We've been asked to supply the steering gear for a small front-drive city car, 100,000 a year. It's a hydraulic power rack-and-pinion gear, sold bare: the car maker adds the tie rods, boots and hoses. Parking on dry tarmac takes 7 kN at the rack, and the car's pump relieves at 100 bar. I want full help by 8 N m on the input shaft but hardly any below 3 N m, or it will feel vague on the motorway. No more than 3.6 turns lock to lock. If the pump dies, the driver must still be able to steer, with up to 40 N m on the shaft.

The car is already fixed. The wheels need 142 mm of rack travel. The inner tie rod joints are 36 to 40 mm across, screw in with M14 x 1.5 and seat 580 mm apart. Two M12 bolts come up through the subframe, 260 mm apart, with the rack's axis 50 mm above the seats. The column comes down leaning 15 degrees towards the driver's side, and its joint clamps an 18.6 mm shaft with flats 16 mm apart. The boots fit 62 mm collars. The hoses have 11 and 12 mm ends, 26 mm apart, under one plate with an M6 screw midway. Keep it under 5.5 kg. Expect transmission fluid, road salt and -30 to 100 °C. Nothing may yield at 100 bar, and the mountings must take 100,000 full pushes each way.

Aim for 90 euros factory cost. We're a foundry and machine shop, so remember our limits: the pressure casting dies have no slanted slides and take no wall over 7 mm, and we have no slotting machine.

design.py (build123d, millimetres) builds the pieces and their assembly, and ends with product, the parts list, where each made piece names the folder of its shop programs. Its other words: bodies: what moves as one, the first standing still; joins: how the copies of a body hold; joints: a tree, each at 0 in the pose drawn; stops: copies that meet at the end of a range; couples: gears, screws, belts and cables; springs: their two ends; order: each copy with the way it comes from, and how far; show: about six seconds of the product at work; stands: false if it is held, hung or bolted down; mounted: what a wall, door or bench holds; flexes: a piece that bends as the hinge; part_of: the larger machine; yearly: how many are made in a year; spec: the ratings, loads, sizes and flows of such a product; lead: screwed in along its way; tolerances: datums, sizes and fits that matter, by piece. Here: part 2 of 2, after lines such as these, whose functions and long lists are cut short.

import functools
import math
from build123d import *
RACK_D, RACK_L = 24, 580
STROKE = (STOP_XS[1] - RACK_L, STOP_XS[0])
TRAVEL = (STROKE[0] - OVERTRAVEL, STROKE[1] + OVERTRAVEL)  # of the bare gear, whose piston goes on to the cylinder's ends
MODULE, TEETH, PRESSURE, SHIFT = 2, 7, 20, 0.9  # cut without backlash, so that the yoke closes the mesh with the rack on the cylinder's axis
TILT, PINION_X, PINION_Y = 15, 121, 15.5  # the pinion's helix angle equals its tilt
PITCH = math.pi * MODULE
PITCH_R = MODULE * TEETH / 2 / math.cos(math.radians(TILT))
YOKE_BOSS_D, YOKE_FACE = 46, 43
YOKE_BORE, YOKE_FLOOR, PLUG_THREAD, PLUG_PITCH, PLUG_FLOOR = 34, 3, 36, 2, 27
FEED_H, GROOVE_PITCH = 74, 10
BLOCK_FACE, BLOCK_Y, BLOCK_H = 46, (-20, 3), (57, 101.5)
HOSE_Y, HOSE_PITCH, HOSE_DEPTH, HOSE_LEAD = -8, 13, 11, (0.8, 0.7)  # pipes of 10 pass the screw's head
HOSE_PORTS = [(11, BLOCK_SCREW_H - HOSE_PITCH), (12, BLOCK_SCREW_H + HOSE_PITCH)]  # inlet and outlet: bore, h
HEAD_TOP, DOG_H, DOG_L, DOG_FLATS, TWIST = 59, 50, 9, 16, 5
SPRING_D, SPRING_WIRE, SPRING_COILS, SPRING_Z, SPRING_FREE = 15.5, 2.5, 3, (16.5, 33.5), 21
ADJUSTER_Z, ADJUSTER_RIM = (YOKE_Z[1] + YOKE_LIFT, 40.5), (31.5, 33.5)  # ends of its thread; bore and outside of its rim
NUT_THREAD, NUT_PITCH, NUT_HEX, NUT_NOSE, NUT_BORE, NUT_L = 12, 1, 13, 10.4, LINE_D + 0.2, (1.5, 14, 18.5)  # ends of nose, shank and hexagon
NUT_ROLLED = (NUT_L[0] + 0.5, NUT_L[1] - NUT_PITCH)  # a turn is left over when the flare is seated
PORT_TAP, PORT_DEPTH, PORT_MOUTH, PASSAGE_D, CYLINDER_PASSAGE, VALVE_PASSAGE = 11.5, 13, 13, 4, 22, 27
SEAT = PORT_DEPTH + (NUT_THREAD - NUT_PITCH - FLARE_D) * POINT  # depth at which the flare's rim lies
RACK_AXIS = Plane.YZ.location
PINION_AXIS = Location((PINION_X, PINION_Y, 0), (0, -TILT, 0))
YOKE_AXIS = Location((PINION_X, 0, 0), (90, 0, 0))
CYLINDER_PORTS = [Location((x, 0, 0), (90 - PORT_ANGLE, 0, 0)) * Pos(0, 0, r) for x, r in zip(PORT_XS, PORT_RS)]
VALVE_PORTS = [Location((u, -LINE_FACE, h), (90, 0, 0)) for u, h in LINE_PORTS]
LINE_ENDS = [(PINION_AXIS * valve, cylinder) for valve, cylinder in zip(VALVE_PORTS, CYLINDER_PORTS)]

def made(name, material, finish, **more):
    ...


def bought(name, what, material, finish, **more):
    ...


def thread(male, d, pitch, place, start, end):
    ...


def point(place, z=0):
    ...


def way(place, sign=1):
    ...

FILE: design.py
RATIO = PITCH * TEETH / 360  # mm of rack for a degree of the pinion
LOCKS, ENDS = ([end / RATIO for end in ends] for ends in (STROKE, TRAVEL))
UPWARD, DOWNWARD, SIDEWAYS = way(PINION_AXIS), way(PINION_AXIS, -1), way(PINION_AXIS * RACK_AXIS)
put = lambda copies, side, travel: {"put": copies.split(", "), "from": side, "travel": travel}
numbered = lambda name, count: [f"{name}-{k + 1}" for k in range(count)]

FAR, FRONT = way(RACK_AXIS), way(YOKE_AXIS)
HOSE_MOUTHS = [point(PINION_AXIS * Pos(BLOCK_FACE - 3, HOSE_Y, h)) for _, h in HOSE_PORTS]
LEAD = 2 * math.pi * PITCH_R / math.tan(math.radians(TILT))
port_threads = lambda ports: [thread(False, NUT_THREAD, NUT_PITCH, place, 0, -PORT_TAP) for place in ports]


def fit_line(name, ends, nuts):
    """The nuts go on before the ends are flared; the valve end goes in first, and the other end swings into its port."""
    swing = {"at": point(ends[0], -SEAT) - 6 * way(ends[1]) - 15 * FAR, "axis": FAR.cross(way(ends[1])), "angle": 4.5}
    return [{"group": name[:-2], "steps": [{"put": [name]}, *[put(nut, way(end, -1), 25) for nut, end in zip(nuts, ends)]]},
            {**put("@" + name[:-2], FRONT, 60), "turn": swing}]


product = {
    "name": "Hydraulic power steering rack",
    "yearly": 100000,

    "pieces": {
        **made("Main housing", "aluminium A356", "cast aluminium", threads=port_threads(CYLINDER_PORTS) + [thread(False, PLUG_THREAD, PLUG_PITCH, YOKE_AXIS, YOKE_FACE, PLUG_FLOOR)]),
        **made("Valve housing", "aluminium A356", "cast aluminium", threads=port_threads(VALVE_PORTS)),
        **made("Rack", "steel C45", "polished steel"),
        **made("Pinion", "case-hardening steel 18CrNiMo7-6", "steel"),
        **made("Input shaft", "case-hardening steel 16MnCr5", "steel"),
        **made("Torsion bar", "alloy steel 42CrMo4", "steel"),
        **made("Valve sleeve", "case-hardening steel 16MnCr5", "steel"),
        **made("Piston", "cold-heading steel C10C", "steel", set=True),
        **made("Centre bush", "PA6-GF30", "black plastic"),
        **made("Stopper", "cold-heading steel C10C", "steel"),
        **made("Yoke", "sintered steel", "steel"),
        **made("Yoke liner", "acetal (POM)", "white plastic"),
        **made("Yoke spring", "spring steel", "blackened steel"),
        **made("Adjuster", "cold-heading steel C10C", "zinc steel", set=True, threads=[thread(True, PLUG_THREAD, PLUG_PITCH, Location(), *ADJUSTER_Z)]),
        **made("Bearing collar", "cold-heading steel C10C", "steel", set=True),
        **made("Short line", "mild steel S235", "black paint", set=True),
        **made("Long line", "mild steel S235", "black paint", set=True),
        **made("Tube nut", "cold-heading steel C10C", "zinc steel", threads=[thread(True, NUT_THREAD, NUT_PITCH, Location(), *NUT_ROLLED)]),
        **bought("Flange screw", "six-lobe pan head screw M8x20, 8.8, with locking patch", "steel", "yellow zinc steel", threads=[thread(True, 8, 1.25, Location(), 0, -20)]),
        # the port screw stands 5 proud and loose, until it clamps the plate of the car's hoses
        **bought("Port screw", "six-lobe cheese head screw M6x16, 8.8", "steel", "zinc steel", threads=[thread(True, 6, 1, Location(), 0, -16)]),
        **bought("Bar pin", "grooved pin ISO 8740 4 x 16", "steel", "steel"),
        **bought("Drive pin", "hardened dowel pin 4 m6 x 8, steel, ISO 8734", "hardened steel, 60 HRC", "ground steel"),
        **bought("Ball bearing inner", "BEARING 6004", "steel", "steel"),
        **bought("Ball bearing outer", "BEARING 6004", "steel", "steel"),
        **bought("Foot bearing cup", "drawn cup needle bearing HK1212, 12 x 18 x 12", "steel", "steel"),
        **bought("Foot bearing needles", "drawn cup needle bearing HK1212, 12 x 18 x 12", "steel", "steel"),
        **bought("Neck bearing inner", "BEARING 6804", "steel", "steel"),
        **bought("Neck bearing outer", "BEARING 6804", "steel", "steel"),
        **bought("End bush", "wrapped composite bush 24 x 27 x 15", "steel with PTFE lining", "steel"),
        **bought("Shaft bush", "wrapped composite bush 10 x 12 x 10", "steel with PTFE lining", "steel"),
        **bought("Shim ring", "shim ring 30 x 42 x 1.2, steel, DIN 988", "steel", "steel"),
        **bought("Bore circlip", "bore circlip DIN 472 47 x 1.75, groove 49.5 x 1.85", "spring steel", "blackened spring steel", grams=6.5),
        **bought("Upper seal", "power steering shaft seal 20 x 32 x 7 with dust lip, NBR, 20 bar", "rubber NBR", "black rubber"),
        **bought("Lower seal", "power steering shaft seal 28 x 38 x 7, NBR, 20 bar", "rubber NBR", "black rubber"),
        **bought("Rack seal", "power steering rod seal 24 x 34 x 7, NBR, 150 bar", "rubber NBR", "black rubber"),
        **bought("Piston ring", "piston glide seal ISO 7425-1 40 x 32.5 x 3.2, PTFE on an NBR O-ring, 250 bar", "PTFE and rubber NBR", "brown plastic"),
        **bought("Sleeve ring", "rotary glide seal 38 x 33.1 x 2.2, PTFE on an NBR O-ring, 200 bar", "PTFE and rubber NBR", "brown plastic"),
        **bought("Flange O-ring", "ORING 45.5x1.5", "rubber NBR", "black rubber"),

        **bought("Stopper O-ring", "ORING 36.5x2.5", "rubber NBR", "black rubber"),
        **bought("Bar O-ring", "ORING 7.3x1.5", "rubber NBR", "black rubber"),
    },
    "bodies": {
        "housing": ["Main housing-1"],
        "rack": ["Rack-1", "Piston-1", "Piston ring-1"],
        # the needles' cage turns slower than the pinion, and the sleeve floats on its pin
        "pinion": ["Pinion-1", "Ball bearing inner-1", "Bearing collar-1", "Foot bearing needles-1", "Valve sleeve-1", *numbered("Sleeve ring", 4), "Drive pin-1"],
        # only the bar's top turns with the shaft; its waist twists, and its foot turns with the pinion
        "shaft": ["Input shaft-1", "Shaft bush-1", "Torsion bar-1", "Bar O-ring-1", "Bar pin-1", "Neck bearing inner-1"],
    },
    "joins": [
        ["Piston-1", "Rack-1", "crimp"],
        ["Foot bearing cup-1", "Main housing-1", "press"],
        ["Ball bearing inner-1", "Pinion-1", "press"],
        ["Rack seal-1", "Main housing-1", "press"],
        ["End bush-1", "Stopper-1", "press"],
        ["Rack seal-2", "Stopper-1", "press"],
        ["Neck bearing outer-1", "Valve housing-1", "press"],
        ["Upper seal-1", "Valve housing-1", "press"],
        ["Lower seal-1", "Valve housing-1", "press"],  # as the housing is lowered over it
        ["Shaft bush-1", "Input shaft-1", "press"],
        ["Bearing collar-1", "Pinion-1", "crimp"],
        ["Adjuster-1", "Main housing-1", "stake"],
        ["Bore circlip-1", "Main housing-1", "snap"],
        ["Torsion bar-1", "Pinion-1", "press"],  # on its knurl
        ["Bar pin-1", "Input shaft-1", "press"],
        ["Drive pin-1", "Pinion-1", "press"],
        ["Bar pin-1", "Torsion bar-1", "press"],
    ],
    "joints": [
        {"name": "steer", "type": "hinge", "on": "housing", "moves": "pinion", "at": point(PINION_AXIS), "axis": UPWARD, "range": ENDS},
        {"name": "valve", "type": "hinge", "on": "pinion", "moves": "shaft", "at": point(PINION_AXIS, FEED_H), "axis": UPWARD, "range": [-TWIST, TWIST], "flexes": "Torsion bar-1"},
        {"name": "rack", "type": "slide", "on": "housing", "moves": "rack", "at": point(RACK_AXIS, PINION_X), "axis": FAR, "range": TRAVEL},
    ],
    "couples": [{"follows": "rack", "drive": "steer", "ratio": RATIO, "between": ["Rack-1", "Pinion-1"]}],
    "stops": [  # of the bare gear; in the car the tie rod joints meet housing and stopper 3 mm sooner
        {"joint": "rack", "at": TRAVEL[0], "between": ["Piston-1", "Main housing-1"]},
        {"joint": "rack", "at": TRAVEL[1], "between": ["Piston-1", "Stopper-1"]},
        *[{"joint": "valve", "at": side * TWIST, "between": ["Input shaft-1", "Pinion-1"]} for side in (-1, 1)],
    ],
    "springs": [{"copy": "Yoke spring-1", "from": ["housing", point(YOKE_AXIS, SPRING_Z[0])], "to": ["housing", point(YOKE_AXIS, SPRING_Z[1])]}],
    "order": [
        {"group": "rack", "steps": [{"put": ["Rack-1"]}, put("Piston-1", FAR, 200), put("Piston ring-1", FAR, 200)]},
        {"group": "gland", "steps": [{"put": ["Stopper-1"]}, put("End bush-1", FAR, 20), put("Rack seal-2", -FAR, 20), put("Stopper O-ring-1", -FAR, 25)]},
        {"group": "sleeve", "steps": [{"put": ["Valve sleeve-1"]}, *[put(name, UPWARD, 45) for name in numbered("Sleeve ring", 4)]]},
        {"group": "bar", "steps": [{"put": ["Torsion bar-1"]}, put("Bar O-ring-1", UPWARD, 20)]},
        {"group": "shaft", "steps": [{"put": ["Input shaft-1"]}, put("Shaft bush-1", DOWNWARD, 15)]},
        {"group": "pinion", "steps": [
            {"put": ["Pinion-1"]}, put("Lower seal-1", DOWNWARD, 85), put("Shim ring-1", DOWNWARD, 80), put("Ball bearing inner-1, Ball bearing outer-1", DOWNWARD, 80),
            put("Bearing collar-1", DOWNWARD, 65), put("@sleeve", UPWARD, 20), put("Drive pin-1", SIDEWAYS, 12), put("@bar", UPWARD, 70),
            # on the flow rig the shaft, at its working height, is turned on the bar until both line ports show the same pressure; both are drilled, reamed and pinned at that angle
            put("@shaft", UPWARD, 160), put("Bar pin-1", SIDEWAYS, 20)]},
        {"group": "valve", "steps": [{"put": ["Valve housing-1"]}, put("Upper seal-1", DOWNWARD, 80), put("Neck bearing inner-1, Neck bearing outer-1", DOWNWARD, 75)]},
        {"put": ["Main housing-1"]},
        put("Foot bearing cup-1, Foot bearing needles-1", UPWARD, 90),
        # the teeth pass the rack seal in a sheath, which is then drawn off
        put("Centre bush-1", FAR, 225), put("Rack seal-1", FAR, 215), put("@rack", FAR, 530),
        put("@gland", FAR, 110), put("Bore circlip-1", FAR, 75),
        # teeth, the rack's back, needle bearing and ball bearing are packed with lithium MoS2 grease, as the seals keep the oil from them
        {**put("@pinion", UPWARD, 90), "lead": LEAD, "at": point(PINION_AXIS)},
        put("Flange O-ring-1", UPWARD, 165), put("@valve", UPWARD, 170), put("Flange screw-1, Flange screw-2", UPWARD, 75), put("Port screw-1", SIDEWAYS, 15),
        # the adjuster, with sealant on its thread, is run in, backed off by the yoke's lift, and staked
        put("Yoke liner-1", FRONT, 45), put("Yoke-1", FRONT, 45), put("Yoke spring-1", FRONT, 30),
        {**put("Adjuster-1", FRONT, 20), "lead": PLUG_PITCH, "at": point(YOKE_AXIS)},
        *fit_line("Long line-1", LINE_ENDS[1], ["Tube nut-3", "Tube nut-4"]),
        *fit_line("Short line-1", LINE_ENDS[0], ["Tube nut-1", "Tube nut-2"]),
    ],
    "show": [
        {"move": {"valve": 4}, "seconds": 0.3},
        {"move": {"steer": LOCKS[1]}, "seconds": 1.5},
        {"move": {"valve": -4}, "seconds": 0.4},
        {"move": {"steer": LOCKS[0]}, "seconds": 2.6},
        {"move": {"valve": 4}, "seconds": 0.3},
        {"move": {"steer": 0, "valve": 0}, "seconds": 1.4},
    ],
    "spec": {
        "size": [None, RACK_L, None],
        "grams": 4800,
        "mates": [["Rack-1", "M14x1.5"], ["Main housing-1", "M12"], ["Valve housing-1", "M6"]],
        "work": [{"drive": "steer", "by": "hand", "out": "rack", "travel": TRAVEL[1] - TRAVEL[0]}],
        "loads": [{"joint": "steer", "newton_metres": 40}, *[{"in": copy, "bar": 100} for copy in ("Main housing-1", "Valve housing-1", "Short line-1", "Long line-1")]],
        # the open centre; at +5 degrees the inlet feeds only the short line and the long one drains, at -5 the reverse
        "flows": [{"of": "hydraulic oil", "bar": 100, "in": HOSE_MOUTHS[0], "out": HOSE_MOUTHS[1], "open": {"valve": 0}, "bore": 1}],
    },
    "tolerances": {"together": [["Input shaft", "Torsion bar"]]},
    "stands": False,
    "mounted": ["Main housing-1"],
    "part_of": "car",
}
